We supply robot floor cleaners to a large appliance manufacturer that reopens the contract every year. It now needs a lidar robot vacuum cleaner that also mops, for homes with hard floors, low carpets, pets and crowded rooms. Owners want it to map the home, clean a whole flat on one charge, pass under furniture and between chair legs, and work close to skirting boards. They must be able to empty the dust, refill the water, wash the mop and clear hair without tools. The robot must notice stairs and stop when it is lifted.

It works indoors among dust, hair and the water it lays down itself. Motors, bearings, cells and screws should be of common sizes that more than one maker sells, so that no yearly renewal hangs on one source.

The dock exists. It offers two sprung contacts, 67 mm apart, under the robot's nose, with 19 V and 1 A; plus is on the robot's right.

| Need | Target or limit |
|---|---|
| Volume | 60,000 a year |
| Room to turn on the spot, bristles excepted | circle of 390 mm |
| Height | 105 mm at most |
| Mass, dry | 3.6 kg at most |
| Running time | 1.4 h a charge |
| Travel speed | 0.25 m/s at least |
| Fan suction | 2,400 Pa at least |
| Dust / water | 0.4 / 0.2 litre at least |
| Door bars | 12 mm high |
| Reach beyond the body's edge | 40 mm at least, both sides |
| Force on furniture before a touch is felt | 5 N at most |
| Safety | IEC 60335-2-2; cells to IEC 62133-2 |

## Design

## What the floor asks

Dry, I allow 3.2 kg; with water and dust about 3.6 kg, or 35 N. On carpet I assume a rolling resistance of 0.2 and 3 N of brush drag: 35 × 0.2 + 3 = 10 N, or 5 N a wheel. The other hard cases are a 12 mm door bar, a stair edge met at full speed, and a bump at one side.

## A disc with the bin in its middle

| Choice | Taken | Alternative, and why it loses |
|---|---|---|
| Plan | disc, 345 mm | A D-shape with a full square front turns in 390 mm only if it is 390/√2 = 276 mm wide: 680 cm² of plan against 935 |
| Dust bin | middle, lifted out under a lid | At the rear, it needs a long duct from the roller and takes the water tank's place |
| Scanner | behind the bin, turret top at 95 mm | Over the centre, it blocks the way out of the bin |
| Wheel motor | on the arm's pivot | On the wheel's axis, it reaches to 89 mm from the centreline, inside the bin's well at 99.5 mm |

Battery, board and caster fill the nose; blower, pump and tank fill the rear. A full tank pulls the balance back, so two 118 g blocks of sintered steel stand 123 mm ahead of the axle. With them I estimate the centre of mass 2 mm ahead of the axle with the tank full. Without them it falls behind the axle and the caster lifts. So thin a margin must be weighed, and the blocks enlarged if need be.

## Wheels that stay up on a level floor

Each arm is 58.2 mm long and drops 28°, which lowers the wheel by 25 mm. Its spring pulls 15.4 N on a horn 22.8 mm above the pivot: 15.4 × 22.8 / 57 = 6.2 N at the tyre. Each wheel carries over 10 N, so the arms rest on their stops and the body keeps its height. On carpet the tyre's pull adds 5 × 46 / 57 = 4 N, which leaves no margin: if the body rises there, the spring must be softer. A much stiffer spring would lift the body and unload the mop. The price is grip: a fully dropped wheel presses with only 4.7 N.

| Axis | Needs | Gets |
|---|---|---|
| Drive wheel | 5 N × 34 mm = 0.17 N m | 6 mN m × 58 × 0.73 = 0.25 N m |
| Main brush | 3 N × 19.5 mm = 0.06 N m | 9 mN m × 8.3 × 0.73 = 0.055 N m at 1,200 rpm; 0.06 N m at a lower speed, to be measured |
| Side brush | to be measured | 0.04 N m, 0.56 N at the tips |
| Scanner | bought as a unit | 300 rpm, by belt |

Three spur stages, 12:50, 13:56 and 13:42, give the wheel 58:1. A stall at 1.0 N m puts 60 N on the last teeth: 60 / (5.8 × 0.8 × 0.35) = 37 MPa; moist nylon yields near 45, so repeated stalls must be tested. Acetal meets nylon at every mesh. A 688 ball bearing carries the axle beside the wheel, and a rib in the housing takes the robot's weight from the raised arm.

## Roller, air and bin

The roller has two rubber blades and two rows of tufts. Its frame pivots 45 mm behind it and floats from 1.6 mm down to 4.2 mm up; a fixed frame would lose the floor or jam on carpet. A soft boot seals the moving frame to the bin. It overlaps the bin's face by 1.9 mm, because the gap opens as the frame sinks.

Air passes through the bin, a washable foam, pleated paper and a duct to the blower, and leaves through the left flank. The guard unclips by two tabs, and the roller then tilts out of its tapered square drive.

## Edges, water and mop

Two three-armed side brushes reach 71 mm from their shafts. The tank slides in from the rear and its spigot enters a soft socket on the pump. The mop plate floats 2 mm each way on four hooks, under a spring of about 3 N.

## Bumps, stairs and door bars

The bumper moves 4 mm on two posts. Only the inner flank of each slot guides, so a blow at one side rocks it about the far post. Two springs of 0.16 N/mm, pressed from 26 mm to 18 mm and then to 14 mm, give 2.6 to 3.8 N together.

Five cliff sensors look down. The nose sensor sits 32 mm ahead of the caster's contact; at 0.29 m/s that leaves 0.11 s. A switch at each arm stops the drives when the wheels drop.

The bumper's lower edge is 15 mm up. Behind it a 30° chin, a ramp on the caster fork and one on the brush guard lift the body over a bar.

## Energy and leads

1.4 h at 33 W takes 46 Wh. Four 18650 cells of 3.3 Ah give 14.4 × 3.3 = 47.5 Wh; cells of 2.6 Ah would last 1.1 h. The pack has a thermistor and a protection board, and sits behind a cover with two screws.

One board lies over the battery with its sockets along the edges. The right drop switch's socket is 25 mm from the main brush's. With equal plugs, a closed switch could short the battery, so lever switches and speaker, main brush and battery each get their own plug series. Rear leads run beside and under the bin well; a silicone hose takes water from pump to mop.

## Materials and moulds

At 60,000 a year moulds pay for the plastic pieces. They ask for walls of about 2 to 3 mm, drafts of mostly 0.6° to 1°, and openings that face a slide.

| Pieces | Material | Process |
|---|---|---|
| Chassis, deck, shells, housings, ducts, tank | ABS | injection moulding |
| Lid | PC-ABS | moulded round its hinge shafts |
| Bin, its cover and latch cup; window | PC | injection moulding |
| Gears | acetal, PA6 | injection moulding |
| Brush gearbox, arm covers, caster fork | acetal | injection moulding |
| Tyres; side brush hubs | TPE; TPU | overmoulding |
| Boot; tank plug and coupling | natural rubber; silicone | pressed and cured |
| Seals, prefilter; blades; mop cloth | foam; rubber; fabric | die cutting |
| Counterweights | sintered steel | pressing and sintering |
| Charging pads | brass, nickel plated | stamping |
| Caster stem | C10C steel | cold heading |
| Springs | spring steel, stainless for the mop | coiling |

Motors of size 365, side gearmotors, blower, scanner, pump, sensors, hinges, ball bearings, cells and screws are bought.

## Building and opening it

Wheel modules, brush unit, bin and tank are built aside. The chassis takes caster, pads, sensors, side motors, brush unit, bumper strip, weights and wheel modules; then duct with blower, pump, camera and board. Rear wall, deck (with scanner, keys and lid) and bumper follow, screwed from below through hollow towers. Battery, guard, side brushes, tank and mop go on last. Bin, tank, mop, guard and roller come off by hand.

## Against the brief

| Target | Verdict |
|---|---|
| 60,000 a year | not shown: the processes suit it, but cycle and assembly times must be worked out |
| 390 mm circle | met: 347 mm over the rubbing strip, 377 mm over the side brushes' soft arms |
| 105 mm high | met: 95 mm |
| 3.6 kg | 3.2 kg estimated; to be weighed |
| 1.4 h | to be measured in normal use with the new blower: a new pack gives 47.5 / 33 = 1.44 h, only 3% to spare on an estimated draw; missed at full suction, where 3.1 A leaves 1.1 h and a stronger blower less. That would take at least 3.1 × 1.4 = 4.3 Ah, more than common 18650 cells hold, so I ask the buyer: may the 1.4 h count at normal suction? |
| 0.25 m/s | met at 14.4 V: 4,800 / 58 × 0.214 m = 17.7 m/min, 0.29 m/s; missed near an empty pack's 12 V, with 0.29 × 12 / 14.4 = 0.24 m/s: the wheel motors need a faster winding |
| 2,400 Pa | missed by the sum: the blower is rated 2,700 Pa, but with the inlet shut a 45 mm wheel at 18,000 rpm gives at most 1.2 × 42.4² = 2,160 Pa. A blower with a faster wheel must replace it before release, chosen by its measured curve, as a larger wheel would not fit between bin well and tank; it will cost current and noise, and perhaps room |
| Dust 0.4 litre | met: 0.58 less filter, latch and pocket, about 0.49 |
| Water 0.2 litre | met: about 0.26 |
| 12 mm bar | to be tested: the bumper passes over it and the ramps lift the nose, but the tyres' grip and the side brush hubs, 3.6 mm above the floor, decide; missed for a narrow bar with the mop on: the plate's square front edge catches it once the wheels are past, and needs a ramp |
| 40 mm reach | met on both sides: 46 mm, measured outward through each brush's shaft; past the body's widest point it is only 13.5 mm |
| 5 N touch | 3.8 N from the springs at full travel; to be tested with the switch levers; missed at the turret, with 2 × 0.25 / 0.034 = 15 N |
| Dock | met: pads 67 mm apart, plus on the right; charging takes 0.8 × 16.8 = 13 W of 19 W |
| Common sizes | met for 365 motors, ball bearings, cells and screws; missed for blower, side gearmotors, pump and scanner, which still need a second source whose units fit the same seats, shafts and plugs |
| Cleaning without tools | met for bin, tank, mop and roller; the pull that frees a side brush is to be tested, as is clearing hair from the caster's pressed axle; missed for hair behind a wheel, whose hub is held by a screw. Before release the hub needs a catch that lets go by hand, and the wheel box room to draw the wheel off; both are to be worked out, and may take width from the bin |
| Stairs, lifting | to be tested |
| Mapping | to be tested with the vision module's software |
| Dust, hair, its own water | to be tested; the battery cover needs a gasket if water gets in |
| Safety standards | to be tested |

None of the changes due before release is in the model yet: it still has the 2,700 Pa blower, the slower wheel motors, a rigid turret, a square-edged mop plate and wheel hubs held by a screw, without the room to draw the wheels off.

Weak spots still open: the turret feels no touch, so a low shelf can wedge it; it needs a sprung cap with a switch. The tank has no level sensor; does the buyer want one? The ABS horn carries its spring for life, at 15.4 × 6.5 / 18 = 5.6 MPa, and its creep must be tested; if it sags, it must be thicker.

design.py (build123d, millimetres) builds the pieces and their assembly, and ends with product, the parts list, where each made piece names the folder of its shop programs. Its other words: bodies: what moves as one, the first standing still; joins: how the copies of a body hold; joints: a tree, each at 0 in the pose drawn; after: joints that move first; stops: copies that meet at the end of a range; couples: gears, screws, belts and cables; followers: pushed along until they touch; rolls: how it runs on the floor; springs: their two ends; cables: drawn only; order: each copy with the way it comes from, and how far; show: about six seconds of the product at work; along: threaded on before the wire is fixed; bends: pressed aside as the other moves; limbs: a latch, tab or flap that bends as part of its piece; yearly: how many are made in a year; spec: the ratings, loads, sizes and flows of such a product; drives: what moves each axis. Part 1 of 5:

FILE: design.py
"""Round lidar robot vacuum with mop. It drives toward -y; its left side is +x."""
import math

from build123d import *


SIDES = (1, -1)  # left, right
WALL, THIN = 2.4, 2.0  # large and small mouldings
DRAFT, SLIGHT = 1.0, 0.6  # usual draft, and that of tall walls and bores
PLAY = 0.3  # between mouldings that move on each other

# Thread-forming screws ST2.9 and ST2.2, and their holes
PILOT, CLEAR, BOSS, SEAT = 2.3, 3.3, 6.2, 2.2
SMALL_PILOT, SMALL_CLEAR, SMALL_BOSS = 1.75, 2.5, 5.2

# Body
BODY_R, RIM_Z, SHOULDER_Z, SEAM_Z, SKIRT_Z = 172.5, 80, 76.5, 29, 15
SEAM_R, SEAM_INNER_R, SHOULDER_INNER_R = 172, 169.9, 169.3
RIM_LAND = (168.3, 170)
BELLY_Z, FLOOR_T, RIB = 10, 3, 1.6
FLOOR_Z = BELLY_Z + FLOOR_T
NOSE_R, NOSE_Z = 156, 18.5  # the chassis behind the bumper
REAR_Y, BUMPER_END_Y = 8, 2.5
CHIN_R, CHIN_Z, CHIN_SECTOR = (155, 165), 16, (212, 116)  # a ramp of 30 degrees lifts the nose over any sill that passes under the bumper
WEIGHTS, WEIGHT, WEIGHT_Z, WEIGHT_WEB, WEIGHT_BORE = [(s * 37.5, -123) for s in SIDES], (26, 25, 28), 24, 7, 6.5  # they balance a full tank, so that the caster stays down
TOWER_Z = 62  # where the upper shells meet their screw towers
VENT_ROWS, VENT_TOP_Z, VENT_ROW_PITCH, VENT_HEIGHT = 7, 61.5, 4.7, 2.2
VENT_MIDDLE, VENT_PITCH, VENT_ANGLE = 22, 4.5, 3.3  # degrees behind the axle
WALL_FLANGE_R, WALL_FLANGE_Z = 150, 70.4
WALL_TOWERS = [(s * x, y) for s in SIDES for x, y in ((154.5, 27), (128.5, 90))]

# Deck
DECK_Z, DECK_FRONT_R, DECK_REAR_R, DECK_STEP_Y = 75, 152, 158.5, 7
CEILING_Z = DECK_Z - WALL
LEDGE_R, LEDGE_Z = 163, 70
DECK_TOWERS = [(s * x, y) for s in SIDES for x, y in ((113, 50), (37, 113))]
DECK_RIBS = ((84, 100, 84, 118), (52, 59.2, 52, 76), (108, 68, 128, 68), (76, 100, 108, 100), (70, -50, 70, -30.7))
FRONT_TOWERS = [(s * 60, -117) for s in SIDES]  # they clamp the board too
WELL_X, WELL_Y, WELL_CORNER, WELL_FOOT_Z = 99.5, (-29, 57.5), 6, 26
TOOL_Y, TOOL_X, TOOL_RECESS_X, TOOL_FLOOR_Z = (-72, -51.5), (-26, 40.5), (-29.5, 52.5), 69.4
TINES, TINE_PITCH = 7, 2.75
TOOL_CLIP_X, TOOL_CLIP_W, TOOL_NIB = 7, 5, (0.6, 0.9)  # a sprung tab on each side; how far its nib stands out, and how high
TOOL_CLIP_T, TOOL_CLIP_L, TOOL_SLIT = 0.7, 4.6, 1.1  # the tab hangs from the roof between two slits
FLAP_X, FLAP_T, PORT = (-53, -30.5), 1.6, (14, 9)
PORT_AT = (sum(FLAP_X) / 2, sum(TOOL_Y) / 2)
POWER_KEY, HOME_KEY = (-110.5, 29), (-131, 22.6)  # y and diameter
KEY_TOP_Z, KEY_GUIDE_Z, KEY_FOOT_Z, KEY_TRAVEL, KEY_RING = 79, 69, 67.5, 0.25, (19, 76.5)
KEY_PLAY = 0.4  # over the keys' flanges, so that no tolerance holds a switch down
RETAINER_Z, RETAINER_SCREWS = (65.4, 66.9), ((-19.5, -121), (20, -104))  # it keeps the keys in the deck
RESET_AT = (17, -122)

# Lid, rear panel and turret
LID_Z, LID_PIVOT, LID_ANGLE, LID_OPEN = (76, 79), (80, 76.7), 78, 100.5
LID_TAIL_X, LID_TAIL_L, LID_TAIL_Z, LID_STOP_Z = (75, 109), 13.5, (73.8, 77), 63.2  # two tails stop the open lid under the deck; their roots show at the hinge
PLINTH = ((48, 61), (70, 76.5))
HINGE_X, HINGE_SHAFT, HINGE_SHEET, HINGE_LEAF, KNUCKLE_D = (54, 62), 2.4, 0.5, 6.5, 4.5  # two friction hinges
HINGE_GRIP, HINGE_FLATS = 14, (9, 1.6)  # so much of each shaft lies in the lid; how long its flats are, and how far across
HINGE_END = PLINTH[1][0] + 0.8 + HINGE_GRIP
KNUCKLE_END = HINGE_END + 1.2  # the knuckle encloses the shaft's flats and its end
PANEL_Y, PANEL_Z = 82.8, 79.5
PANEL_SCREWS, PANEL_CUP_Z = [(s * x, y) for s in SIDES for x, y in ((68, 91), (58, 131))], 66.5
TURRET_Y, TURRET_R, TURRET_TOP_Z, TURRET_WINDOW_Z = 109, 36.5, 95, (84.5, 91)
TRIM_R, TRIM_Z = 42.5, (81, 82.6)
TURRET_PEGS = [(0, s * 39) for s in SIDES]

# Bumper
BUMPER_TRAVEL, BUMPER_LIP_R = 4, 157.5
WINDOW_X, WINDOW_Z = 60, (32, 65)
RUB_R, RUB_Z, RUB_END_Y = 173.6, 21, -25
FLANGE_R, FLANGE_T = 167, 2.2
BUMPER_FIN, BUMPER_LUG = (150.5, 159, -47.5), (156.5, -52, -40)  # a fin on each flank lies under a lug of the wheel housing
BUMPER_TOWERS = [(s * 164.5 * math.cos(math.radians(a)), -164.5 * math.sin(math.radians(a))) for s in SIDES for a in (10, 58)]
GUIDE_POSTS = [(s * 44, -141) for s in SIDES]
BUMP_SPRING_X, BUMP_SPRING_Y, BUMP_SPRING_D = 26, (-162, -144), 6
BUMP_SWITCH, BUMP_FINGER = (62, -130), (72, 80, -140.2)
SWITCH_T, SWITCH_PEGS, SWITCH_PEG, SWITCH_PINS, LEVER_HINGE, LEVER_FREE, LEVER_PRESSED = 5.8, 6.5, 1.9, 5.08, (-5.4, 5.05), 14, 2  # 13 x 6 microswitch

# Gears (teeth, module, profile shift)
PINION, FIRST_WHEEL = (12, 0.5, 0.35), (50, 0.5, -0.35)
FIRST_PINION, SECOND_WHEEL = (13, 0.6, 0.35), (56, 0.6, -0.35)
SECOND_PINION, AXLE_WHEEL = (13, 0.8, 0.35), (42, 0.8, -0.35)
IDLER, ROLLER_WHEEL = (39, 0.6, -0.35), (26, 0.6, 0.35)
BACKLASH, GEAR_PIN, GEAR_GATE = 0.1, 2, (2.1, 0.6)  # the gate's place and depth
CASE_DEPTH, GEARBOX_DEPTH, CASE_LAP, GEAR_PIN_Z = 7.3, 16.1, 1.2, (0.6, 15.6)  # the lapped joint keeps the grease in
GEAR_FOOT, GEAR_STEP, GEAR_HEAD = THIN + PLAY, 8.8, GEARBOX_DEPTH - THIN - PLAY
FIRST_S = (PINION[0] + FIRST_WHEEL[0]) * PINION[1] / 2  # shafts, measured from the motor's
SECOND_S = FIRST_S + (FIRST_PINION[0] + SECOND_WHEEL[0]) * FIRST_PINION[1] / 2
ARM = SECOND_S + (SECOND_PINION[0] + AXLE_WHEEL[0]) * SECOND_PINION[1] / 2
IDLER_S = FIRST_S + (FIRST_PINION[0] + IDLER[0]) * IDLER[1] / 2
ROLLER_S = IDLER_S + (IDLER[0] + ROLLER_WHEEL[0]) * IDLER[1] / 2
MOTOR_D, MOTOR_L, MOTOR_BOSS, MOTOR_SHAFT, MOTOR_SCREWS = 27.7, 32.6, 10, 2.3, (8, -8)  # motor size 365

# Wheel modules
WHEEL_D, WHEEL_RIM_D, WHEEL_Z = 68, 56, (-18, -1)  # z from the gear case's inner face
RIM_LUGS, RIM_LUG = 12, (1.4, 6, 5)  # they key the tyre: high, along the rim, across it
ARM_X, ARM_PIVOT_Z, ARM_DROP = 126.5, 46, 28
ARM_SLOPE = math.degrees(math.asin((ARM_PIVOT_Z - WHEEL_D / 2) / ARM))
ARM_PIVOT_Y = -ARM * math.cos(math.radians(ARM_SLOPE))
ARM_OUTLINE = ((0, 16.8), (SECOND_S, 20.2), (ARM, 20.2))
ARM_SCREWS = ((19, 16.3), (19, -16.3), (80, 0))
SLEEVE_D, TRUNNION_D, HUB_HEX, HUB_SEAT_Z = 31.4, 8, 6.8, -11.5
HORN_L, HORN_W, HORN_T, HORN_LEAN = 23.3, 6, 3, 12
HORN_X = ARM_X + CASE_DEPTH - HORN_T / 2
HORN_TIP = (ARM_PIVOT_Y - HORN_L * math.sin(math.radians(HORN_LEAN)), ARM_PIVOT_Z + HORN_L * math.cos(math.radians(HORN_LEAN)))
WHEEL_BOX, WHEEL_BOX_R, WHEEL_ROOF_Z, WHEEL_HUMP_Z = (103.5, 145.9, -76.5, 40), 5.8, 65.3, 72.4
WHEEL_BOX_SCREWS, BOX_SPIGOT = ((122, -79.4), (134, 42.9)), (4.6, 1)
ARM_SPRING_Y, ARM_SPRING_D = (HORN_TIP[0] + HORN_W / 2, -3), 6.2
FINGER_AHEAD = 1.4  # ahead of the horn's middle; it presses the drop switch in the last third of the arm's drop
DROP_SWITCH = (114.2, ARM_PIVOT_Y + HORN_L * math.sin(math.radians(ARM_DROP - HORN_LEAN)) - FINGER_AHEAD + 6.1)

# Caster
CASTER_Y, CASTER_TRAIL, CASTER_ROLLER_D, CASTER_ROLLER_W, CASTER_FORK_D, CASTER_FOOT_Z = -131, 5, 22, 14, 38, 4
CASTER_RAMP = (-3.5, 28)  # the fork's foot rises toward the front from this y, where the roller comes out of it, at this angle
CASTER_SOCKET_Z, CASTER_BOSS_Z, CASTER_SNAP_Z, CASTER_ROOF_Z, CASTER_STEM_D, CASTER_AXLE = 32, 39, 48, 24, 4, (3, 36)

# Main brush
BRUSH_Y, BRUSH_R, BRUSH_X, TUNNEL_R, BRUSH_FOOT_Z = -41, 19.5, (-69, 80), 21, 7
BRUSH_PIVOT_Y, BRUSH_ARMS_X, BRUSH_SAG, BRUSH_FLOAT, BRUSH_SLOPE, BRUSH_STUB = 4, (-55, 66), 2, 5.3, 16, 4.2
BRUSH_CAPS_X, BRUSH_CAP_SCREWS = (BRUSH_ARMS_X[0] - 5, BRUSH_ARMS_X[1] + 5), (7.5, -7.5)
BRUSH_OUTLINE = ((0, 15.6), (FIRST_S, 15.6), (IDLER_S, 14.8), (ROLLER_S, 11.5))
BRUSH_CASE_SCREWS, BRUSH_CASE_EARS, EAR_Z = ((-10, 0), (43.5, 11.8), (43.5, -11.8)), ((ROLLER_S, -18), (ROLLER_S + 18, 0)), 4.8
CORE_X, CORE_D, CORE_BORE, BLADE_T, ROLLER_SQUARE, ROLLER_TURN = (-63.5, 72.5), 20, 12.4, 1.5, 5.7, 45
ROW_TUFTS, ROW_PITCH, ROW_TWIST, TUFT_HOLE = 24, 5.5, 50, (2.4, 2.8)  # two chevrons of stapled tufts
DRIVE_BEARING, STUB_BEARING = (12, 18, 4, 1), (4, 9, 4, 14.3)  # 6701 and 684 on the roller's gear: bore, outside, width, z
GUARD_HOOKS = ((-59, -1), (72, -1), (-46, 1), (54, 1))  # x, front or rear
BRUSH_STOPS_X = (-48, 62.5)
HOOD, MOUTH, HOOD_FACE = (37, -33, -11), (32, 18), 26.5  # the faces at 45 degrees lie so far from the roller's axis
BIN_FACE = 33.6
BOOT_PRESS = 1.9  # the lip still lies on the bin when the brush has sunk to its stop
BOOT_HEIGHT = BIN_FACE - HOOD_FACE + BOOT_PRESS
GUARD_GAP, LIP_X, LIP_W, LIP_T = 16.5, (-61, 70), 9.9, 0.8  # the rubber lip behind the roller lies at 45 degrees
GUARD_RAMP, GUARD_TAB_Z = 36, 26  # the guard's nose rises at this angle; the ledges of its front hooks

# Side brushes
SIDE_BRUSH, SIDE_REACH, SIDE_ARM, SIDE_ARM_Z, SIDE_ANGLES, TUFT_D = (115, -95), 71, 39, 6.5, (10, 177), 3.6
SIDE_HUB_R, SIDE_DROOP = 12, 6  # the arms slope, so that straight tufts would reach 1.5 below the floor
SIDE_MOTOR, SIDE_EARS, SIDE_SEAT_Z, SIDE_SQUARE = (13.5, 0), ((29.5, 7.5), (8, -17.5)), 20.5, 4  # from its shaft
SIDE_TURN = 206.5

# Bin
BIN_X, BIN_Y, BIN_Z, BIN_LEAN = (-93.5, 97), (-28.4, 56.6), (26, 73), 4  # depth
BIN_HINGE, BIN_LUGS_Y, BIN_OPEN = (-96.5, 69.7), (-19, 47), 99
BIN_CATCH_Y, BIN_CATCH_Z, BIN_CATCH_BEND = 14, 62.5, 7.5
BIN_RIM_Z, BIN_GASKET_T, BIN_LIP = BIN_Z[1] - 1, 1.5, (1.4, 6)  # the rim squeezes the gasket by a third
BIN_RIBS_X, BIN_RIBS_Y = (-85, -42.5, 0, 42.5, 85), (26, 45)
LATCH_OPENING, FINGER_POCKET, POCKET_Z = (11.5, -9.5), (19, 45), 63
LATCH_CUP, LATCH_X, LATCH_TRAVEL, LATCH_SPRING_Y, LATCH_SPRING_Z = (19, -25.5, -3.5), 10.5, 2.6, (-14, -5.2), 68.5
LATCH_BOLT_Z, LATCH_EAR_Z, LATCH_SEAL = 67, (66.2, 68), (59, 1.2)  # the seal's foot and thickness
FILTER_X, FILTER_Z, FILTER, PREFILTER_T = -20, 45, (130, 26, 21), 3

# Air path, water and mop
PLENUM, PLENUM_Z, DUCT_TOP_Z, DUCT_REAR_Y = (41, 121, 61, 116), 28, 63, 72
DUCT_SCREWS, DUCT_FOOT_Z, DUCT_RIM_Z = ((10, 80), (110, 71), (62, 107)), 17.4, FLOOR_Z + 1.4  # its rim squeezes 2 mm of foam
BLOWER_MOUTH, BLOWER_NOSE, EXHAUST_L = (18.4, 18), (39, -19.2), 22
BLOWER_AT, BLOWER_EARS, BLOWER_SEAT_Z, BLOWER_Z = (82, 90), ((-34, -6), (33, 12)), 36, 30
TANK_X, TANK_Y, TANK_Z, TANK_FILL = 115, 124, (FLOOR_Z, 58), (0, 146)
TANK_OUTLET, TANK_CATCH_Y, TANK_VENT, TANK_GRIP = (-80, 19.6), 160, (30, 146), (22, 175, 18, 26)  # grip: x, y, across, high
SPIGOT, SPIGOT_L, VALVE, TANK_CATCH_H = 5.4, 6.5, (3.6, 3), 1.2
TANK_RIBS, TANK_RIB_Z = ((-104, 100), (-54, 78), (-20, 88), (20, 101)), 27
PUMP_Y, PUMP_EARS, PUMP_SEAT_Z = 112, ((-15, -7), (15, -7)), 21
COUPLING_L = TANK_Y - PLAY - PUMP_Y
COUPLING_FLANGE = COUPLING_L - WALL - 0.6
DRIP_AT, PUMP_OUTLET, NIPPLE, HOSE = (0, 104), (4, -7), (3.6, 1.2, 7), (3, 5)
MOP_R, MOP_Y, MOP_Z, MOP_LEDGE_Z, MOP_FLOAT = 156, 64, (4, 6.6), 15, 2  # it floats so far up and down
MOP_HOOKS, MOP_SPRING_AT, MOP_SPRING = [(s * x, y) for s in SIDES for x, y in ((132, 73), (12, 114.5))], (0, 116), (6, 0.45, 14)
HOOK_TAPES, HOOK_TAPE = [(51.5 * k, 76) for k in range(-2, 3)] + [(0, 138)], (50, 20, 0.8)  # five hold the cloth's leading edge

# Electrics
BOARD_Z, BOARD_T = 60, 1.6
BOARD_OUTLINE = [(-84, -54), (-84, -116), (-54, -140), (54, -140), (84, -116), (84, -54)]
BOARD_POSTS, KEY_POST = ((-20, -100), (38, -78)), (0, -119)
BAY, BAY_Z, BATTERY = (-26, 44.5, -108, -69), 52.6, (68, 37.4, 37.4)
BATTERY_PLUG_AT, BATTERY_PLUG, NICHE_X, NICHE_Z = (50.5, -90), (6, 13), 55.5, 24  # the pack's lead plugs into a keyed socket beside it
HATCH, HATCH_SCREWS, HATCH_SEAT_Z = (-38, 57, -109, -68), ((-32.5, -103), (51, -74)), 12.6
PADS, PAD, PAD_T, PAD_SEAT_Z, PAD_SCREW, PAD_FLANGE = [(s * 33.5, -121) for s in SIDES], (15, 14), 0.5, 13, 13.5, 4
CLIFFS = [(s * x, y, s * a) for s in SIDES for x, y, a in ((79, -121, 0), (148, 53, -90))]  # place and turn
CLIFF_NOSE, CLIFF_EAR, SENSOR_SEAT_Z = (14, 7), 9.5, 20
NOSE_CLIFF, NOSE_CLIFF_EAR = (0, -158.5, 14.5), 12.5  # it looks down 32 ahead of the caster's roller
BIN_SENSOR, MOP_SENSOR, MAGNET = (-74, 10), (-38, 93), (6, 2)  # Hall switches; the pump and the blower wait for their magnets
CARPET_AT, CARPET_D, CARPET_EAR = (74, -84), 14, -13
CAMERA_SCREWS, CAMERA_SEAT_Z, CAMERA_Y, CAMERA_Z = [(s * 12, -140) for s in SIDES], 41, -157, 47
WALL_SENSOR, WALL_SENSOR_EAR, WALL_SENSOR_PEG = (-152, -7, 45), (-149.5, -20), (-150.5, -3)
SPEAKER_AT, SPEAKER_Z = (-108, 78), 20
MODULE_AT, MODULE, MODULE_Z, MODULE_SCREWS = (68, -90), (36, 40), 33, ((53.5, -106.5), (82.5, -73.5))
LIDAR_Z, LIDAR_BELT_Z, LIDAR_MOTOR, LIDAR_PULLEYS = 64, 68, (44, 205), (52, 10.4)
LIDAR_EARS = [(38 * math.cos(math.radians(a)), 38 * math.sin(math.radians(a))) for a in (-30, 55, 140)]

# Bought units, to their data sheets
TACT_SWITCH_W = 6  # body, both ways
TACT_SWITCH_H = 5  # height of the button's top over the board
TACT_SWITCH_HB = 3.5  # height of the body over the board
TACT_SWITCH_BUTTON = 3.5  # button diameter
TACT_SWITCH_RIM = 5  # height of the button's round part; below H if a square head for a cap stands on it
TACT_SWITCH_SQ = 0.0  # side of the square head, 0 if none
TACT_SWITCH_PX = 8  # terminals apart along x, middle of hole or pad
TACT_SWITCH_PY = 4.5  # terminals apart along y
TACT_SWITCH_LEG = 0.7  # terminal width
TACT_SWITCH_PIN = 0  # terminal length below the board's top, 0 for surface mount
TACT_SWITCH_SPAN = 9  # width over the terminals
SPEAKER_D = 28  # outside diameter
SPEAKER_H = 5  # depth over all
SPEAKER_RIM = 2  # width of the gasket on the rim
SPEAKER_RIM_H = 0.6  # gasket thickness
SPEAKER_TRAY = 2.6  # basket depth, rim to floor
SPEAKER_FLOOR = 22  # diameter of the basket's floor
SPEAKER_CUP = 13.5  # magnet cup diameter
SPEAKER_VENT = 2.2  # vents in the floor


def tan(angle):
    return math.tan(math.radians(angle))


def polar(r, angle):
    return r * math.cos(math.radians(angle)), r * math.sin(math.radians(angle))


def rect(x0, x1, y0, y1, r=0):
    with BuildSketch() as outline:
        with Locations(((x0 + x1) / 2, (y0 + y1) / 2)):
            RectangleRounded(abs(x1 - x0), abs(y1 - y0), r) if r else Rectangle(abs(x1 - x0), abs(y1 - y0))
    return outline.sketch


def around(x, y, w, h, r=0):
    return rect(x - w / 2, x + w / 2, y - h / 2, y + h / 2, r)


def slot(x, y, length, width, angle=0):
    with BuildSketch() as outline:
        with Locations((x, y)):
            SlotOverall(length, width, rotation=angle)
    return outline.sketch


def poly(points, r=0):
    turn = sum(a[0] * b[1] - a[1] * b[0] for a, b in zip(points, [*points[1:], points[0]]))
    with BuildSketch() as outline:
        Polygon(*(points if turn > 0 else points[::-1]), align=None)
        if r:
            fillet(outline.vertices(), r)
    return outline.sketch


def segment(r, y, half=None):
    """What lies behind y of a circle about the robot's axis, cut off at x = +-half."""
    with BuildSketch() as outline:
        Circle(r)
        add(rect(-(half or r + 1), half or r + 1, y, r + 1), mode=Mode.INTERSECT)
    return outline.sketch


def hull(circles, less=0):
    """The outline round circles (x, radius) that stand in a row."""
    circles = [(x, r - less) for x, r in circles]
    runs = []
    for (xa, ra), (xb, rb) in zip(circles, circles[1:]):
        a = math.degrees(math.acos((ra - rb) / (xb - xa)))
        runs.append((Vector(xa, 0) + polar(ra, a), Vector(xb, 0) + polar(rb, a)))
    with BuildSketch() as outline:
        with BuildLine():
            for way in SIDES:
                side = [[(p.X, way * p.Y) for p in run] for run in runs]
                for k, run in enumerate(side):
                    Line(*run)
                    if k:
                        RadiusArc(side[k - 1][1], run[0], way * circles[k][1])
            for p, tip in ((runs[0][0], circles[0][0] - circles[0][1]), (runs[-1][1], sum(circles[-1]))):
                ThreePointArc(p, (tip, 0), (p.X, -p.Y))
        make_face()
    return outline.sketch


def prism(outline, z0, z1, draft=0):
    """The outline, which lies at z0, drawn to z1; it narrows on the way by the draft."""
    solid = Solid.extrude(outline.face().moved(Pos(0, 0, z0)), (0, 0, z1 - z0))
    if draft:
        walls = [f for f in solid.faces() if abs(f.normal_at().Z) < 0.5]
        solid = solid.draft(walls, Plane((0, 0, z0), z_dir=(0, 0, z1 - z0)), draft)
    return solid


def spindle(outline, z, z0, z1, draft=SLIGHT):
    """A prism that is widest at the parting z and narrows both ways."""
    return [prism(outline, z, z0, draft), prism(outline, z, z1, draft)]


def peg(x, y, d, z0, z1, draft=0):
    """A round prism, d across at z0."""
    h, plane = abs(z1 - z0), Plane((x, y, z0), x_dir=(1, 0, 0), z_dir=(0, 0, z1 - z0))
    return Solid.make_cone(d / 2, d / 2 - h * tan(draft), h, plane) if draft else Solid.make_cylinder(d / 2, h, plane)


def rod(a, b, d, draft=0):
    way = Vector(b) - Vector(a)
    return peg(0, 0, d, 0, way.length, draft).moved(Plane(a, z_dir=way).location)


def block(x0, x1, y0, y1, z0, z1, draft=0):
    return prism(rect(x0, x1, y0, y1), z0, z1, draft)


def along_x(outline, x0, x1):
    """An outline in y and z, drawn along x."""
    return prism(outline, x0, x1).moved(Plane.YZ.location)


def along_y(outline, y0, y1):
    """An outline in x and z, drawn along y."""
    return prism(outline, -y0, -y1).moved(Plane.XZ.location)


def turned(points, start=0, arc=360):
    """A section in r and z, revolved about z."""
    return Solid.revolve(poly(points).face().moved(Rot(0, 0, start) * Plane.XZ.location), arc, Axis.Z)


def both(*solids):
    return [*solids, *(s.mirror(Plane.YZ) for s in solids)]


def cut(*solids):
    add(list(solids), mode=Mode.SUBTRACT)


def bosses(places, root, top, depth=None, d=BOSS, pilot=PILOT):
    """Screw bosses from a wall at root to top, cored down to that wall."""
    floor = root if depth is None else top - math.copysign(depth, top - root)
    add([peg(x, y, d, top, root, -SLIGHT) for x, y in places])
    cut(*[peg(x, y, pilot + 0.1, top, floor, SLIGHT) for x, y in places])


def posts(places, top):
    """Tall screw bosses on the chassis, cored from below."""
    add([peg(x, y, BOSS + 0.6, top, FLOOR_Z, -SLIGHT) for x, y in places])
    cut(*[peg(x, y, PILOT, top - 10, top, -SLIGHT) for x, y in places], *[peg(x, y, 3.8, top - 10, BELLY_Z, -SLIGHT) for x, y in places])


def towers(places, top, root=FLOOR_Z, foot=BELLY_Z, bore=6.4, clear=CLEAR, wall=1.7):
    """Hollow towers up which a screw and its driver reach the piece above."""
    add([peg(x, y, bore + 2 * wall, top, root, -SLIGHT) for x, y in places])
    cut(*[peg(x, y, clear, top, top - SEAT) for x, y in places], *[peg(x, y, bore, top - SEAT, foot, -SLIGHT) for x, y in places])


def cups(places, z):
    """Flared collars on the towers centre the bosses that stand on them."""
    add([turned([(BOSS / 2 + 0.15, z), (4.9, z), (4.85, z + 1.6), (BOSS / 2 + 0.7, z + 1.6), (BOSS / 2 + 0.2, z + 0.9)]).moved(Pos(x, y)) for x, y in places])


def rib(x0, y0, x1, y1, root, top):
    return block(x0 - RIB / 2, x1 + RIB / 2, y0 - RIB / 2, y1 + RIB / 2, root, top, SLIGHT) if x0 == x1 else block(x0, x1, y0 - RIB / 2, y1 + RIB / 2, root, top, SLIGHT)


def hook(z0, z1, ramp, width=8):
    """A snap hook from z0 whose barb, at z1, points to +y past a ledge that ends at y = 0; and the window under the barb. The barb's underside rises at the ramp's angle."""
    low, high = z1 - 0.5 * tan(ramp), z1 + 0.6 * tan(ramp)
    window = prism(rect(-width / 2 - 0.5, width / 2 + 0.5, -0.4, 1.4), high, z0 - 3, -SLIGHT)
    arm = prism(rect(-width / 2, width / 2, -1.9, -0.2), z0, z1, SLIGHT) - window
    barb = along_x(poly([(-1.7, low), (-0.5, low), (0.6, high), (0.6, high + 0.4), (-0.6, high + 2.7), (-1.7, high + 2.7)]), 0.2 - width / 2, width / 2 - 0.2)
    return arm, barb, window


def gear(teeth, module, shift, gap_first=False):
    """Involute spur teeth, 20 degrees, with a tooth (or a gap) on +x."""
    pitch, angle = teeth * module / 2, math.radians(20)
    base, tip, root = pitch * math.cos(angle), pitch + module * (1 + shift), pitch - module * (1.25 - shift)
    half = (module * (math.pi / 2 + 2 * shift * math.tan(angle)) - BACKLASH / 2) / (2 * pitch) + math.tan(angle) - angle
    low = max(base, root)
    radii = (low, (low + tip) / 2, tip)
    flank = [math.degrees(half - math.tan(a) + a) for a in (math.acos(base / r) for r in radii)]
    edges = []
    for k in range(teeth):
        a = (k + gap_first / 2) * 360 / teeth
        rise, fall = ([polar(r, a + way * f) for r, f in zip(radii, flank)] for way in (-1, 1))
        gap = [fall[0], polar(root, a + flank[0]), polar(root, a + 360 / teeth - flank[0]), polar(low, a + 360 / teeth - flank[0])]
        gap = gap if low > root else gap[1:3]
        edges += [Edge.make_three_point_arc(*rise), Edge.make_line(rise[2], fall[2]), Edge.make_three_point_arc(*fall[::-1])]
        edges += [Edge.make_line(p, q) for p, q in zip(gap, gap[1:])]
    return Face(Wire(edges))


# Where the units lie
def on_side(s, x, y, z=0):
    return Pos(s * x, y, z)


def arm_frame(s):
    """Origin on the motor's face, x toward the axle, z outward."""
    return Plane((s * ARM_X, ARM_PIVOT_Y, ARM_PIVOT_Z), x_dir=(0, *polar(1, -ARM_SLOPE)), z_dir=(s, 0, 0)).location


BRUSH_DRIVE = Plane((BRUSH_X[0], BRUSH_Y, BRUSH_R), x_dir=(0, *polar(1, -BRUSH_SLOPE)), z_dir=(-1, 0, 0)).location * Pos(-ROLLER_S, 0, 0)
ROLLER = Pos(0, BRUSH_Y, BRUSH_R)
MOUTH_FRAME = ROLLER * Rot(-45, 0, 0)  # z from the roller's axis toward the bin
FILTER_FRAME = Pos(FILTER_X, BIN_Y[1] - (BIN_Z[1] - FILTER_Z) * tan(BIN_LEAN), FILTER_Z) * Rot(-90 - BIN_LEAN, 0, 0)  # z out of the bin
DUCT_FACE = 4  # from the bin's rear face
LID_FRAME = Pos(0, *LID_PIVOT) * Rot(-LID_ANGLE, 0, 0)
SIDE_DRIVES = [Pos(*SIDE_BRUSH, SIDE_SEAT_Z) * Rot(0, 0, SIDE_TURN), Pos(-SIDE_BRUSH[0], SIDE_BRUSH[1], SIDE_SEAT_Z) * Rot(0, 0, 180 - SIDE_TURN)]
SIDE_SCREWS = [tuple((place * Pos(x, s * y)).position)[:2] for s, place in zip(SIDES, SIDE_DRIVES) for x, y in SIDE_EARS]
CLIFF_PLACES = [Pos(x, y, BELLY_Z) * Rot(0, 0, -a) for x, y, a in CLIFFS]
SENSOR_SCREWS = [tuple((place * Pos(0, CLIFF_EAR)).position)[:2] for place in CLIFF_PLACES] + [(CARPET_AT[0], CARPET_AT[1] + CARPET_EAR)] + [(x, y + CLIFF_EAR) for x, y in (BIN_SENSOR, MOP_SENSOR)]
NOSE_CLIFF_SCREW = NOSE_CLIFF_EAR, NOSE_CLIFF[1], NOSE_CLIFF[2] + SENSOR_SEAT_Z - BELLY_Z
PAD_SCREWS = [(x + math.copysign(PAD_SCREW, x), y) for x, y in PADS]
PAD_WIRES = [(x - math.copysign(3, x), y - 4.8) for x, y in PAD_SCREWS]
PUMP_SCREWS = [(TANK_OUTLET[0] + x, PUMP_Y + y) for x, y in PUMP_EARS]
BLOWER_SCREWS = [(BLOWER_AT[0] + x, BLOWER_AT[1] + y) for x, y in BLOWER_EARS]
LIDAR_SCREWS = [(x, TURRET_Y + y) for x, y in LIDAR_EARS]
BOX_SCREWS = [(s * x, y) for s in SIDES for x, y in WHEEL_BOX_SCREWS]
CAP_SCREWS = [(x, BRUSH_PIVOT_Y + y) for x in BRUSH_CAPS_X for y in BRUSH_CAP_SCREWS]

# Sockets on the main board's edges: the middle of the mouth and the way it faces
SLANT = math.degrees(math.atan2(BOARD_OUTLINE[4][1] - BOARD_OUTLINE[3][1], BOARD_OUTLINE[4][0] - BOARD_OUTLINE[3][0]))
PLUGS = {}
for s, side, slant in ((1, {"blower": -60.5, "left drop": -70, "left wheel": -81.5, "battery": -97.5, "left side brush": -109.5}, ("left front cliff", "carpet", "left bumper")),
                       (-1, {"lidar": -62.5, "right drop": -73.5, "right wheel": -85.5, "main brush": -98.5, "right side brush": -109.5}, ("wall", "right front cliff", "right bumper"))):
    x, y = BOARD_OUTLINE[4]
    PLUGS |= {name: (s * x, at, 90 - 90 * s) for name, at in side.items()}
    PLUGS |= {name: (s * (x - polar(run, SLANT)[0]), y - polar(run, SLANT)[1], s * SLANT - 90) for name, run in zip(slant, (11, 21, 30))}
PLUGS |= {name: (x, BOARD_OUTLINE[3][1], -90) for name, x in (("dock", 40), ("vision", 26), ("nose cliff", 14.5))}
PLUGS |= {name: (x, BOARD_OUTLINE[0][1], 90) for name, x in (("left rear cliff", 64), ("right rear cliff", -70), ("speaker", -61), ("pump", -53), ("mop", -20), ("bin", -10))}
# No switch or speaker lead fits a socket that carries a supply, and no other motor's lead fits the main brush's
PLUG_SERIES = dict.fromkeys(PLUGS, "PH") | {"battery": "XH", "main brush": "EH"} | dict.fromkeys(("left drop", "right drop", "left bumper", "right bumper", "speaker"), "PicoBlade")


# Chassis
def chassis_outline(less=0):
    with BuildSketch() as outline:
        Circle(NOSE_R - less)
        add(rect(less - WHEEL_BOX[1] - 0.4, WHEEL_BOX[1] + 0.4 - less, WHEEL_BOX[2] - 0.4 + less, 0, WHEEL_BOX_R + 0.4 - less))
        add(segment(BODY_R - 0.2 - less, REAR_Y + less))
    return outline.sketch


def wheel_box(less=0):
    x0, x1, y0, y1 = WHEEL_BOX
    with BuildSketch() as outline:
        add(rect(x0 + less, x1 - less, y0 + less, y1 - less))
        fillet(outline.vertices().group_by(Axis.X)[-1], WHEEL_BOX_R - less)
    return outline.sketch


def arm_bearings():
    x0, x1 = WHEEL_BOX[:2]
    return [rod((x - 4, ARM_PIVOT_Y, ARM_PIVOT_Z), (x + 4, ARM_PIVOT_Y, ARM_PIVOT_Z), d + PLAY) for x, d in ((x0, SLEEVE_D), (x1, TRUNNION_D))]


def spring_peg_windows():
    return both(prism(around(BUMP_SPRING_X, BUMP_SPRING_Y[1] - 1.7, 4, 4), RUB_Z - 1.5, BELLY_Z, -SLIGHT))


def battery_bay():
    return prism(rect(*BAY, 2), FLOOR_Z, BAY_Z, SLIGHT)


def battery_niche(more=0):
    y = BATTERY_PLUG_AT[1]
    return rect(BAY[1] - 3, NICHE_X + more, y - 9 - more, y + 9 + more, 1 + more)


def caster_bore():
    """It narrows at the top, where four fingers snap into the stem's groove; the ramps let the caster be pulled out."""
    r, top = CASTER_STEM_D / 2 + 0.1, CASTER_SNAP_Z
    return turned([(0, CASTER_SOCKET_Z), (r, CASTER_SOCKET_Z), (r, top - 1.7), (r - 0.45, top - 0.7), (r - 0.45, top - 0.4), (r - 0.05, top), (0, top)]).moved(Pos(0, CASTER_Y))

def make_chassis():
    tank_wall_y = TANK_Y - PLAY - WALL
    with BuildPart() as chassis:
        add(prism(chassis_outline(), FLOOR_Z, BELLY_Z, 16))
        add(prism(chassis_outline(), FLOOR_Z, SEAM_Z, DRAFT))
        cut(prism(chassis_outline(WALL), FLOOR_Z, SEAM_Z + 1, -SLIGHT), block(-200, 200, -200, REAR_Y - 0.5, NOSE_Z, 40, -DRAFT))
        cut(block(-NOSE_R + 4, NOSE_R - 4, 0, 20, NOSE_Z, 40, -DRAFT))
        # the chin, with the seat of its cliff sensor
        (r0, r1), (x, y, z) = CHIN_R, NOSE_CLIFF
        add(turned([(r0, BELLY_Z + 0.3), (r1, CHIN_Z), (r1 - 0.1, NOSE_Z), (r1 - 1.2, NOSE_Z), (r0, FLOOR_Z + 0.2)], *CHIN_SECTOR))
        cut(*[peg(*at, 8, BELLY_Z, NOSE_Z) for at in BUMPER_TOWERS if at[1] < -100])  # the way to the bumper's screws
        add(prism(around(x, y, CLIFF_NOSE[0] + 3.6, CLIFF_NOSE[1] + 3.6, 2), z + FLOOR_T, FLOOR_Z, -SLIGHT) - turned([(r0 + 1, BELLY_Z), (r1 + 2, BELLY_Z), (r1 + 2, CHIN_Z + 2), (r0 + 1, BELLY_Z + 1.5)], *CHIN_SECTOR))
        add(peg(*NOSE_CLIFF_SCREW[:2], BOSS, NOSE_CLIFF_SCREW[2], CHIN_Z - 0.8, -SLIGHT))
        # tank bay, with a sprung tongue in its floor
        cut(block(-TANK_X - PLAY, TANK_X + PLAY, TANK_Y - 2, 200, FLOOR_Z, 40, -SLIGHT))
        add(block(-TANK_X, TANK_X, tank_wall_y - 0.4, tank_wall_y + WALL, FLOOR_Z, TANK_Z[1] - 4, SLIGHT))
        cut(prism(around(TANK_OUTLET[0], TANK_Y, 9, 12), FLOOR_Z + 2, 60, -DRAFT))
        cut(*both(block(7, 8.5, TANK_CATCH_Y - 26, TANK_CATCH_Y + 5, BELLY_Z, FLOOR_Z)), block(-8.5, 8.5, TANK_CATCH_Y + 5, TANK_CATCH_Y + 6.5, BELLY_Z, FLOOR_Z))
        cut(block(-8.5, 8.5, TANK_CATCH_Y - 26, TANK_CATCH_Y + 6.5, BELLY_Z, BELLY_Z + 0.8))
        add(along_x(poly([(TANK_CATCH_Y, FLOOR_Z), (TANK_CATCH_Y + 0.8, FLOOR_Z + TANK_CATCH_H), (TANK_CATCH_Y + 1.4, FLOOR_Z + TANK_CATCH_H), (TANK_CATCH_Y + 4, FLOOR_Z)]), -6, 6))
        # wheel boxes
        add(both(prism(wheel_box(), FLOOR_Z, ARM_PIVOT_Z, SLIGHT)))
        posts(BOX_SCREWS, ARM_PIVOT_Z)
        add([peg(x, y, BOX_SPIGOT[0], ARM_PIVOT_Z, ARM_PIVOT_Z + BOX_SPIGOT[1], 10) - peg(x, y, PILOT + 0.3, ARM_PIVOT_Z, TOWER_Z) for x, y in BOX_SCREWS])
        add(prism(around(WALL_SENSOR_EAR[0] + 3, WALL_SENSOR_EAR[1], 4, 4.4), FLOOR_Z, WALL_SENSOR[2], SLIGHT))
        posts([WALL_SENSOR_EAR], WALL_SENSOR[2])
        x, y = WALL_SENSOR_PEG
        add([block(x - 1.4, 1 - WHEEL_BOX[1], y - 1.4, y + 1.4, WALL_SENSOR[2] - 4.5, FLOOR_Z, -SLIGHT), peg(x, y, 2, WALL_SENSOR[2] - 4.5, WALL_SENSOR[2] - 2, 3)])
        cut(*both(prism(wheel_box(WALL), FLOOR_Z, ARM_PIVOT_Z, -SLIGHT), prism(wheel_box(WALL), BELLY_Z, FLOOR_Z), *arm_bearings()))
        # battery bay and caster socket
        x0, x1, y0, y1 = HATCH
        add(prism(rect(x0 - THIN, x1 + THIN, y0 - THIN, y1 + THIN, 7), FLOOR_Z, HATCH_SEAT_Z + SEAT + 1.6, DRAFT))
        x0, x1, y0, y1 = BAY
        add(prism(rect(x0 - THIN, x1 + THIN, y0 - THIN, y1 + THIN, 4), FLOOR_Z, BAY_Z + THIN, SLIGHT))
        add(prism(battery_niche(THIN), FLOOR_Z, NICHE_Z + THIN, SLIGHT))
        add(peg(0, CASTER_Y, CASTER_FORK_D + 7, FLOOR_Z, CASTER_SOCKET_Z + WALL, DRAFT))
        slits = [prism(around(0, CASTER_Y, w, h), CASTER_BOSS_Z, CASTER_SNAP_Z, -SLIGHT) for w, h in ((1, 9), (9, 1))]
        add([peg(0, CASTER_Y, 8.5, CASTER_BOSS_Z, CASTER_SOCKET_Z, -DRAFT), *(peg(0, CASTER_Y, 6.2, CASTER_SNAP_Z, CASTER_BOSS_Z, -SLIGHT) - slits).solids()])
        add([peg(x, y, BOSS + 0.6, FLOOR_Z + 12, FLOOR_Z, -DRAFT) for x, y in HATCH_SCREWS])
        cut(prism(rect(*HATCH, 5), BELLY_Z, FLOOR_Z), *[peg(x, y, 9.6, FLOOR_Z, HATCH_SEAT_Z + SEAT) for x, y in HATCH_SCREWS])
        cut(battery_bay(), prism(battery_niche(), FLOOR_Z, NICHE_Z, SLIGHT), peg(0, CASTER_Y, CASTER_FORK_D + 2.4, BELLY_Z, CASTER_SOCKET_Z, DRAFT))
        cut(caster_bore(), *[peg(x, y, PILOT + 0.1, FLOOR_Z, FLOOR_Z + 11, SLIGHT) for x, y in HATCH_SCREWS])
        cut(prism(around(*BATTERY_PLUG_AT, BATTERY_PLUG[0] + 0.2, BATTERY_PLUG[1] + 0.2), NICHE_Z, NICHE_Z + THIN))
        bosses(BOARD_POSTS, BAY_Z + THIN, BOARD_Z, 5.8, SMALL_BOSS, SMALL_PILOT)
        bosses([KEY_POST], CASTER_SOCKET_Z + WALL, BOARD_Z, None, SMALL_BOSS - 0.4)  # it props the board under the keys
        bosses(CAMERA_SCREWS, CASTER_SOCKET_Z + WALL, CAMERA_SEAT_Z, 7.9)
        # brush opening, pivot saddles and the ribs on which the bin stands
        front = BRUSH_Y - TUNNEL_R - 3.5
        cut(prism(rect(BRUSH_X[0] - 21.5, BRUSH_X[1] + 4.5, front, HOOD[2] + 2), BELLY_Z, FLOOR_Z))
        cut(block(BRUSH_X[0] - 18.5, BRUSH_X[0] + 1, front - 23, front, BELLY_Z, FLOOR_Z), *[prism(around(x, front, 14.4, 18, 2), BELLY_Z, FLOOR_Z) for x, way in GUARD_HOOKS if way < 0])  # room for a fingertip
        add([prism(around(x, BRUSH_PIVOT_Y, 3, 12), FLOOR_Z, BRUSH_R, SLIGHT) for x in BRUSH_CAPS_X])
        bosses(CAP_SCREWS, FLOOR_Z, BRUSH_R, 8.2)
        cut(*[rod((x - 2, BRUSH_PIVOT_Y, BRUSH_R), (x + 2, BRUSH_PIVOT_Y, BRUSH_R), BRUSH_STUB + PLAY) for x in BRUSH_CAPS_X])
        add([rib(x, 4, x, 48, FLOOR_Z, BIN_Z[0]) for x in BIN_RIBS_X] + [rib(BIN_RIBS_X[0], y, BIN_RIBS_X[-1], y, FLOOR_Z, BIN_Z[0] - 1) for y in BIN_RIBS_Y])
        add([rib(x, y, x, tank_wall_y + 0.6, FLOOR_Z, TANK_RIB_Z) for x, y in TANK_RIBS])
        # towers for the deck, the rear wall and the duct
        towers(DECK_TOWERS + WALL_TOWERS, TOWER_Z)
        cups(DECK_TOWERS + WALL_TOWERS, TOWER_Z)
        towers(FRONT_TOWERS, BOARD_Z)
        towers(DUCT_SCREWS, DUCT_FOOT_Z)
        # bumper guides, spring seats and switch pads
        flange_z = RUB_Z - FLANGE_T / 2 - 0.2
        add([prism(outline, FLOOR_Z, flange_z, SLIGHT) for x, y in GUIDE_POSTS for outline in (around(x, y, 14, RIB), around(x, y + 4, RIB, 8))])
        bosses(GUIDE_POSTS, FLOOR_Z, flange_z + FLANGE_T + 0.4)
        y = BUMP_SPRING_Y[1]
        add(both(prism(rect(BUMP_SPRING_X - 4.5, BUMP_SPRING_X + 4.5, y - 0.1, y + 2.2), FLOOR_Z, RUB_Z + 4.5, SLIGHT), prism(around(BUMP_SPRING_X, y - 1, 3, 4), RUB_Z - 1.5, RUB_Z + 1.5)))
        cut(*spring_peg_windows(), *both(prism(around(BUMP_SPRING_X, y - 9, 9, 9), NOSE_Z - 2, 30)))
        x, y = BUMP_SWITCH
        add(both(prism(around(x, y - 1, 12, 4), FLOOR_Z, RUB_Z - SWITCH_T / 2, DRAFT), *[peg(x + s * SWITCH_PEGS / 2, y, SWITCH_PEG, FLOOR_Z + 1, RUB_Z + 2) for s in SIDES]))
        # each counterweight stands on a boss and three ribs
        x, y = WEIGHTS[0]
        add(both(rib(x - 10, y - 11, x - 10, y + 11, FLOOR_Z, WEIGHT_Z), rib(x - 10, y + 9.5, x + 11, y + 9.5, FLOOR_Z, WEIGHT_Z), rib(x - 10, y, x - 2, y, FLOOR_Z, WEIGHT_Z)))
        bosses(WEIGHTS, FLOOR_Z, WEIGHT_Z, 9.5)
        # the charging pads lie in recesses of the belly, their flanges in pockets
        (x, y), half, seat = PADS[0], PAD[1] / 2 + 0.2, PAD_SEAT_Z + PAD_T
        x0, x1 = x + PAD[0] / 2 - 0.6, x + PAD_SCREW + PAD_FLANGE + 0.3
        add(both(block(x0 - RIB, x1 + RIB, y - half - RIB, y + half + RIB, FLOOR_Z, seat + THIN), peg(*PAD_SCREWS[0], SMALL_BOSS, seat + 7, seat, -SLIGHT)))
        cut(*both(block(x - PAD[0] / 2 - 0.3, x1, y - half, y + half, BELLY_Z, BELLY_Z + PAD_T), block(x0, x1, y - half, y + half, BELLY_Z + PAD_T, seat),
                  peg(*PAD_SCREWS[0], SMALL_PILOT + 0.1, seat, seat + 7, SLIGHT), peg(*PAD_WIRES[0], 3, seat, seat + THIN)))
        # seats of the bought units
        bosses(SIDE_SCREWS, FLOOR_Z, SIDE_SEAT_Z, 8.4)
        bosses(SENSOR_SCREWS, FLOOR_Z, SENSOR_SEAT_Z, 8.6)
        posts(MODULE_SCREWS, MODULE_Z)
        bosses(PUMP_SCREWS, FLOOR_Z, PUMP_SEAT_Z, 8.4)
        add([peg(*SPEAKER_AT, SPEAKER_D + 3.4, FLOOR_Z, SPEAKER_Z + 1.5, DRAFT), peg(*DRIP_AT, NIPPLE[0], FLOOR_Z + NIPPLE[2], FLOOR_Z, -SLIGHT)])
        cut(peg(*SPEAKER_AT, SPEAKER_D - 2.4, FLOOR_Z, SPEAKER_Z, -DRAFT), peg(*SPEAKER_AT, SPEAKER_D + 0.1, SPEAKER_Z, SPEAKER_Z + 2), peg(*DRIP_AT, NIPPLE[1], FLOOR_Z + NIPPLE[2], BELLY_Z, -DRAFT))
        cut(prism(around(SPEAKER_AT[0], SPEAKER_AT[1] - SPEAKER_D / 2, 6, 8), FLOOR_Z, SPEAKER_Z + 2, -DRAFT))  # the speaker's lead
        add([prism(rect(x + math.copysign(1, x) * 0.05, x + math.copysign(2, x), y - 5, y + 5), FLOOR_Z, MOP_LEDGE_Z, SLIGHT) for x, y in MOP_HOOKS])
        seat = MOP_Z[1] + MOP_SPRING[2]
        add(peg(*MOP_SPRING_AT, MOP_SPRING[0] + 5.4, FLOOR_Z, seat + THIN, DRAFT))
        cut(peg(*MOP_SPRING_AT, MOP_SPRING[0] + 2, BELLY_Z, seat, 3))
        x, y, z = NOSE_CLIFF
        cut(prism(around(x, y, CLIFF_NOSE[0] + 0.2, CLIFF_NOSE[1] + 0.2, 1.1), z + FLOOR_T, BELLY_Z, -DRAFT), prism(around(x, y, CLIFF_NOSE[0] + 2.4, CLIFF_NOSE[1] + 2.4, 1.2), z + FLOOR_T, NOSE_Z),
            peg(*NOSE_CLIFF_SCREW[:2], PILOT + 0.1, NOSE_CLIFF_SCREW[2], NOSE_CLIFF_SCREW[2] - 8.2, SLIGHT))
        openings = [around(0, 0, CLIFF_NOSE[0] + 0.2, CLIFF_NOSE[1] + 0.2, 1.1).moved(Pos(0, 0, -BELLY_Z) * place) for place in CLIFF_PLACES]
        openings += [rect(x, x - math.copysign(3, x), y - 4.5, y + 4.5) for x, y in MOP_HOOKS]
        cut(*[prism(o, BELLY_Z, FLOOR_Z) for o in openings], peg(*CARPET_AT, CARPET_D + 0.2, BELLY_Z, FLOOR_Z), *both(peg(*SIDE_BRUSH, 7, BELLY_Z, FLOOR_Z)))
    return chassis.part


def make_counterweight():
    """A block of pressed iron powder, with a sunk hole for its screw."""
    length, width, high = WEIGHT
    with BuildPart() as weight:
        extrude(around(0, 0, length, width, 2), high)
        cut(peg(0, 0, CLEAR, 0, high), peg(0, 0, WEIGHT_BORE, WEIGHT_WEB, high))
    return weight.part


def make_battery_cover():
    x0, x1, y0, y1 = HATCH
    with BuildPart() as cover:
        extrude(rect(x0 + 0.2, x1 - 0.2, y0 + 0.2, y1 - 0.2, 4.8).moved(Pos(0, 0, BELLY_Z)), FLOOR_T)
        add([peg(x, y, 9.2, FLOOR_Z, HATCH_SEAT_Z + SEAT) for x, y in HATCH_SCREWS])
        cut(*[peg(x, y, 6.2, BELLY_Z, HATCH_SEAT_Z) for x, y in HATCH_SCREWS], *[peg(x, y, CLEAR, BELLY_Z, FLOOR_Z + 3) for x, y in HATCH_SCREWS])
    return cover.part


def make_battery_pad():
    with BuildPart() as pad:
        extrude(around(0, 0, 40, 18, 3), 3)
    return pad.part


def make_charging_pad():
    """A Z of brass strip: the contact face lies in the belly, and the flange hides its screw's head."""
    t, rise, edge = PAD_T, PAD_SEAT_Z - BELLY_Z, PAD[0] / 2
    with BuildPart() as pad:
        with BuildSketch(Plane.XZ) as section:
            add(poly([(-edge, 0), (edge + t, 0), (edge + t, rise), (PAD_SCREW + PAD_FLANGE, rise), (PAD_SCREW + PAD_FLANGE, rise + t), (edge, rise + t), (edge, t), (-edge, t)]))
            for x, z, r in ((edge + t, 0, 2 * t), (edge, t, t), (edge + t, rise, t), (edge, rise + t, 2 * t)):
                fillet(section.vertices().sort_by_distance((x, z, 0))[0], r)
        extrude(amount=PAD[1] / 2, both=True)
        cut(peg(PAD_SCREW, 0, SMALL_CLEAR, rise - 1, rise + 1))
    return pad.part


# Rear wall and bumper
def rim_section():
    return [(RIM_LAND[0] + 0.4, RIM_Z - 2.3), (SHOULDER_INNER_R, SHOULDER_Z - 0.4), (SEAM_INNER_R, SEAM_Z), (SEAM_R, SEAM_Z), (BODY_R, SHOULDER_Z), (RIM_LAND[1], RIM_Z), (RIM_LAND[0], RIM_Z)]


def end_cut(y, way, z):
    """All that lies before (way -1) or behind y, with draft to both sides of z."""
    lean = -way * 80 * tan(SLIGHT)
    return along_x(poly([(y, z), (y + lean, z + 80), (way * 200, z + 80), (way * 200, z - 80), (y + lean, z - 80)]), -200, 200)


def vents():
    slots = []
    for row in range(VENT_ROWS):
        count = 6 + row % 2
        for k in range(count):
            ends = [polar(BODY_R, VENT_MIDDLE + (k - (count - 1) / 2) * VENT_PITCH + s * VENT_ANGLE / 2)[1] for s in SIDES]
            slots.append(along_x(slot(sum(ends) / 2, VENT_TOP_Z - row * VENT_ROW_PITCH, ends[0] - ends[1], VENT_HEIGHT), 120, BODY_R + 1))
    return slots


def make_rear_wall():
    inner = DECK_REAR_R + 2
    with BuildPart() as wall:
        with BuildSketch(Plane.XZ):
            add(poly(rim_section() + [(inner + 0.1, DECK_Z + 1), (inner, CEILING_Z), (WALL_FLANGE_R, CEILING_Z), (WALL_FLANGE_R, WALL_FLANGE_Z), (inner + 2.2, WALL_FLANGE_Z), (inner + 2.3, DECK_Z - 0.4)]))
        revolve(axis=Axis.Z, revolution_arc=180)
        cut(end_cut(REAR_Y, -1, SHOULDER_Z), block(-TANK_X - 0.4, TANK_X + 0.4, 0, 200, TANK_Z[1] + PLAY, 0, -SLIGHT))
        cut(*both(*vents()))
        bosses(WALL_TOWERS, WALL_FLANGE_Z, TOWER_Z, 9.2)
    return wall.part


def window_outline(more=0):
    return slot(0, sum(WINDOW_Z) / 2, 2 * (WINDOW_X + more), WINDOW_Z[1] - WINDOW_Z[0] + 2 * more)


def wall_sensor_slot(reach=BODY_R + 2):
    return along_x(slot(*WALL_SENSOR[1:], 14, 7), -reach, -BODY_R + 5)


def make_bumper():
    lip = [(BUMPER_LIP_R, LEDGE_Z + 2.5), (BUMPER_LIP_R, LEDGE_Z + PLAY), (BUMPER_LIP_R + 1.1, LEDGE_Z + PLAY)]
    with BuildPart() as bumper:
        add(turned(rim_section() + lip, 175, 190))
        cut(end_cut(BUMPER_END_Y, 1, SHOULDER_Z), along_y(window_outline(0.1), -180, -150), wall_sensor_slot())
        under_rim = turned([(BUMPER_LIP_R, TOWER_Z), (RIM_LAND[1], TOWER_Z), (RIM_LAND[1], RIM_Z - 0.7), (BUMPER_LIP_R, LEDGE_Z + 1)], 175, 190)
        add([peg(x, y, SMALL_BOSS, TOWER_Z, RIM_Z, -SLIGHT) & under_rim for x, y in BUMPER_TOWERS])
        cut(*[peg(x, y, SMALL_PILOT + 0.1, TOWER_Z, TOWER_Z + 10, SLIGHT) for x, y in BUMPER_TOWERS])
    return bumper.part


def within_bumper(more):
    """The room inside the bumper's wall, made larger by more."""
    return turned([(0, SEAM_Z), (SEAM_INNER_R + more, SEAM_Z), (SHOULDER_INNER_R + more, SHOULDER_Z - 0.4), (0, SHOULDER_Z - 0.4)], 200, 140)


def make_window():
    with BuildPart() as window:
        add(along_y(window_outline(), -180, -150) & within_bumper(3.5))
        chamfer(window.faces().sort_by(Axis.Y)[0].edges(), 0.7)
        add(along_y(window_outline(2.4), -180, -150) & within_bumper(0))
        cut(within_bumper(-1.3), along_y(window_outline(-1.5), -180, -150) & within_bumper(1.6))
    return window.part


def guide_slot(x, y):
    """Only its inner flank guides: struck at one side, the bumper rocks about the far post, and the near one slides back freely."""
    wide, out = BOSS + 0.4, math.copysign(0.3, x)
    return around(x + out, y - BUMPER_TRAVEL / 2, wide + 0.6, BUMPER_TRAVEL + BOSS + 0.2, 2.6)


def make_bumper_strip():
    low, high, inner = RUB_Z - FLANGE_T / 2, RUB_Z + FLANGE_T / 2, SEAM_R - THIN
    with BuildPart() as strip:
        add(turned([(SEAM_R, SEAM_Z), (SEAM_R + 0.2, RUB_Z), (SEAM_R + 0.1, SKIRT_Z + 0.6), (SEAM_R - 0.5, SKIRT_Z), (inner + 0.2, SKIRT_Z), (inner + 0.1, low),
                    (FLANGE_R, low), (FLANGE_R, high), (inner + 0.1, high), (inner + 0.2, SEAM_Z)], 175, 190))
        cut(end_cut(BUMPER_END_Y, 1, RUB_Z))
        rub = turned([(SEAM_R - 0.5, RUB_Z - 4), (RUB_R - 0.1, RUB_Z - 2.6), (RUB_R, RUB_Z), (RUB_R - 0.1, RUB_Z + 2.6), (SEAM_R - 0.5, RUB_Z + 4)], 175, 190)
        add(rub & along_x(slot(RUB_END_Y - 100, RUB_Z, 200, 7.2), -200, 200))
        x, y = GUIDE_POSTS[0]
        tabs = [poly([(x - 9, -BODY_R), (x + 9, -BODY_R), (x + 9, y - 1), (x + 3, y + 6.5), (x - 3, y + 6.5), (x - 9, y - 1)], 2), rect(*BUMP_FINGER[:2], -BODY_R, BUMP_FINGER[2]),
                rect(BUMP_SPRING_X - 4, BUMP_SPRING_X + 4, -BODY_R, BUMP_SPRING_Y[0]), rect(BUMP_SPRING_X - 2, BUMP_SPRING_X + 2, -BODY_R, BUMP_SPRING_Y[0] + 3)]
        add(both(*[prism(tab, low, high) & peg(0, 0, 2 * FLANGE_R + 2, low, high) for tab in tabs]))
        cut(*[prism(guide_slot(x, y), low, high) for x, y in GUIDE_POSTS], block(-21, 21, -FLANGE_R - 1.5, -150, low, high))
        x0, x1, y = BUMPER_FIN
        web = prism(rect(x0, BODY_R, y - 1.1, y + 1.1), RUB_Z, SEAM_Z - 0.5, SLIGHT) & peg(0, 0, 2 * inner + 1, low, SEAM_Z)
        add(both(prism(rect(x0, BODY_R, y - 4, y + 4), low, high) & peg(0, 0, 2 * FLANGE_R + 2, low, high), web, prism(rect(x0, x1, y - 1.1, y + 1.1), RUB_Z, ARM_PIVOT_Z - PLAY, SLIGHT)))
        towers(BUMPER_TOWERS, TOWER_Z, low, low, 5, SMALL_CLEAR, 1.4)
    return strip.part


# Deck, lid and turret
def keys_outline(more):
    with BuildSketch() as outline:
        for y, d in (POWER_KEY, HOME_KEY):
            with Locations((0, y)):
                Circle(d / 2 + more)
    return outline.sketch


def well(more=0, top=DECK_Z):
    return prism(rect(-WELL_X - more, WELL_X + more, WELL_Y[0] - more, WELL_Y[1] + more, WELL_CORNER + more), top, WELL_FOOT_Z, SLIGHT)


def tool_clip_windows():
    """They leave a ledge in each long wall of the tool's recess."""
    return [prism(around(TOOL_CLIP_X, y, TOOL_CLIP_W + 0.1, 1.8), TOOL_FLOOR_Z + TOOL_NIB[1] + 0.4, TOOL_FLOOR_Z - THIN, -3) for y in TOOL_Y]
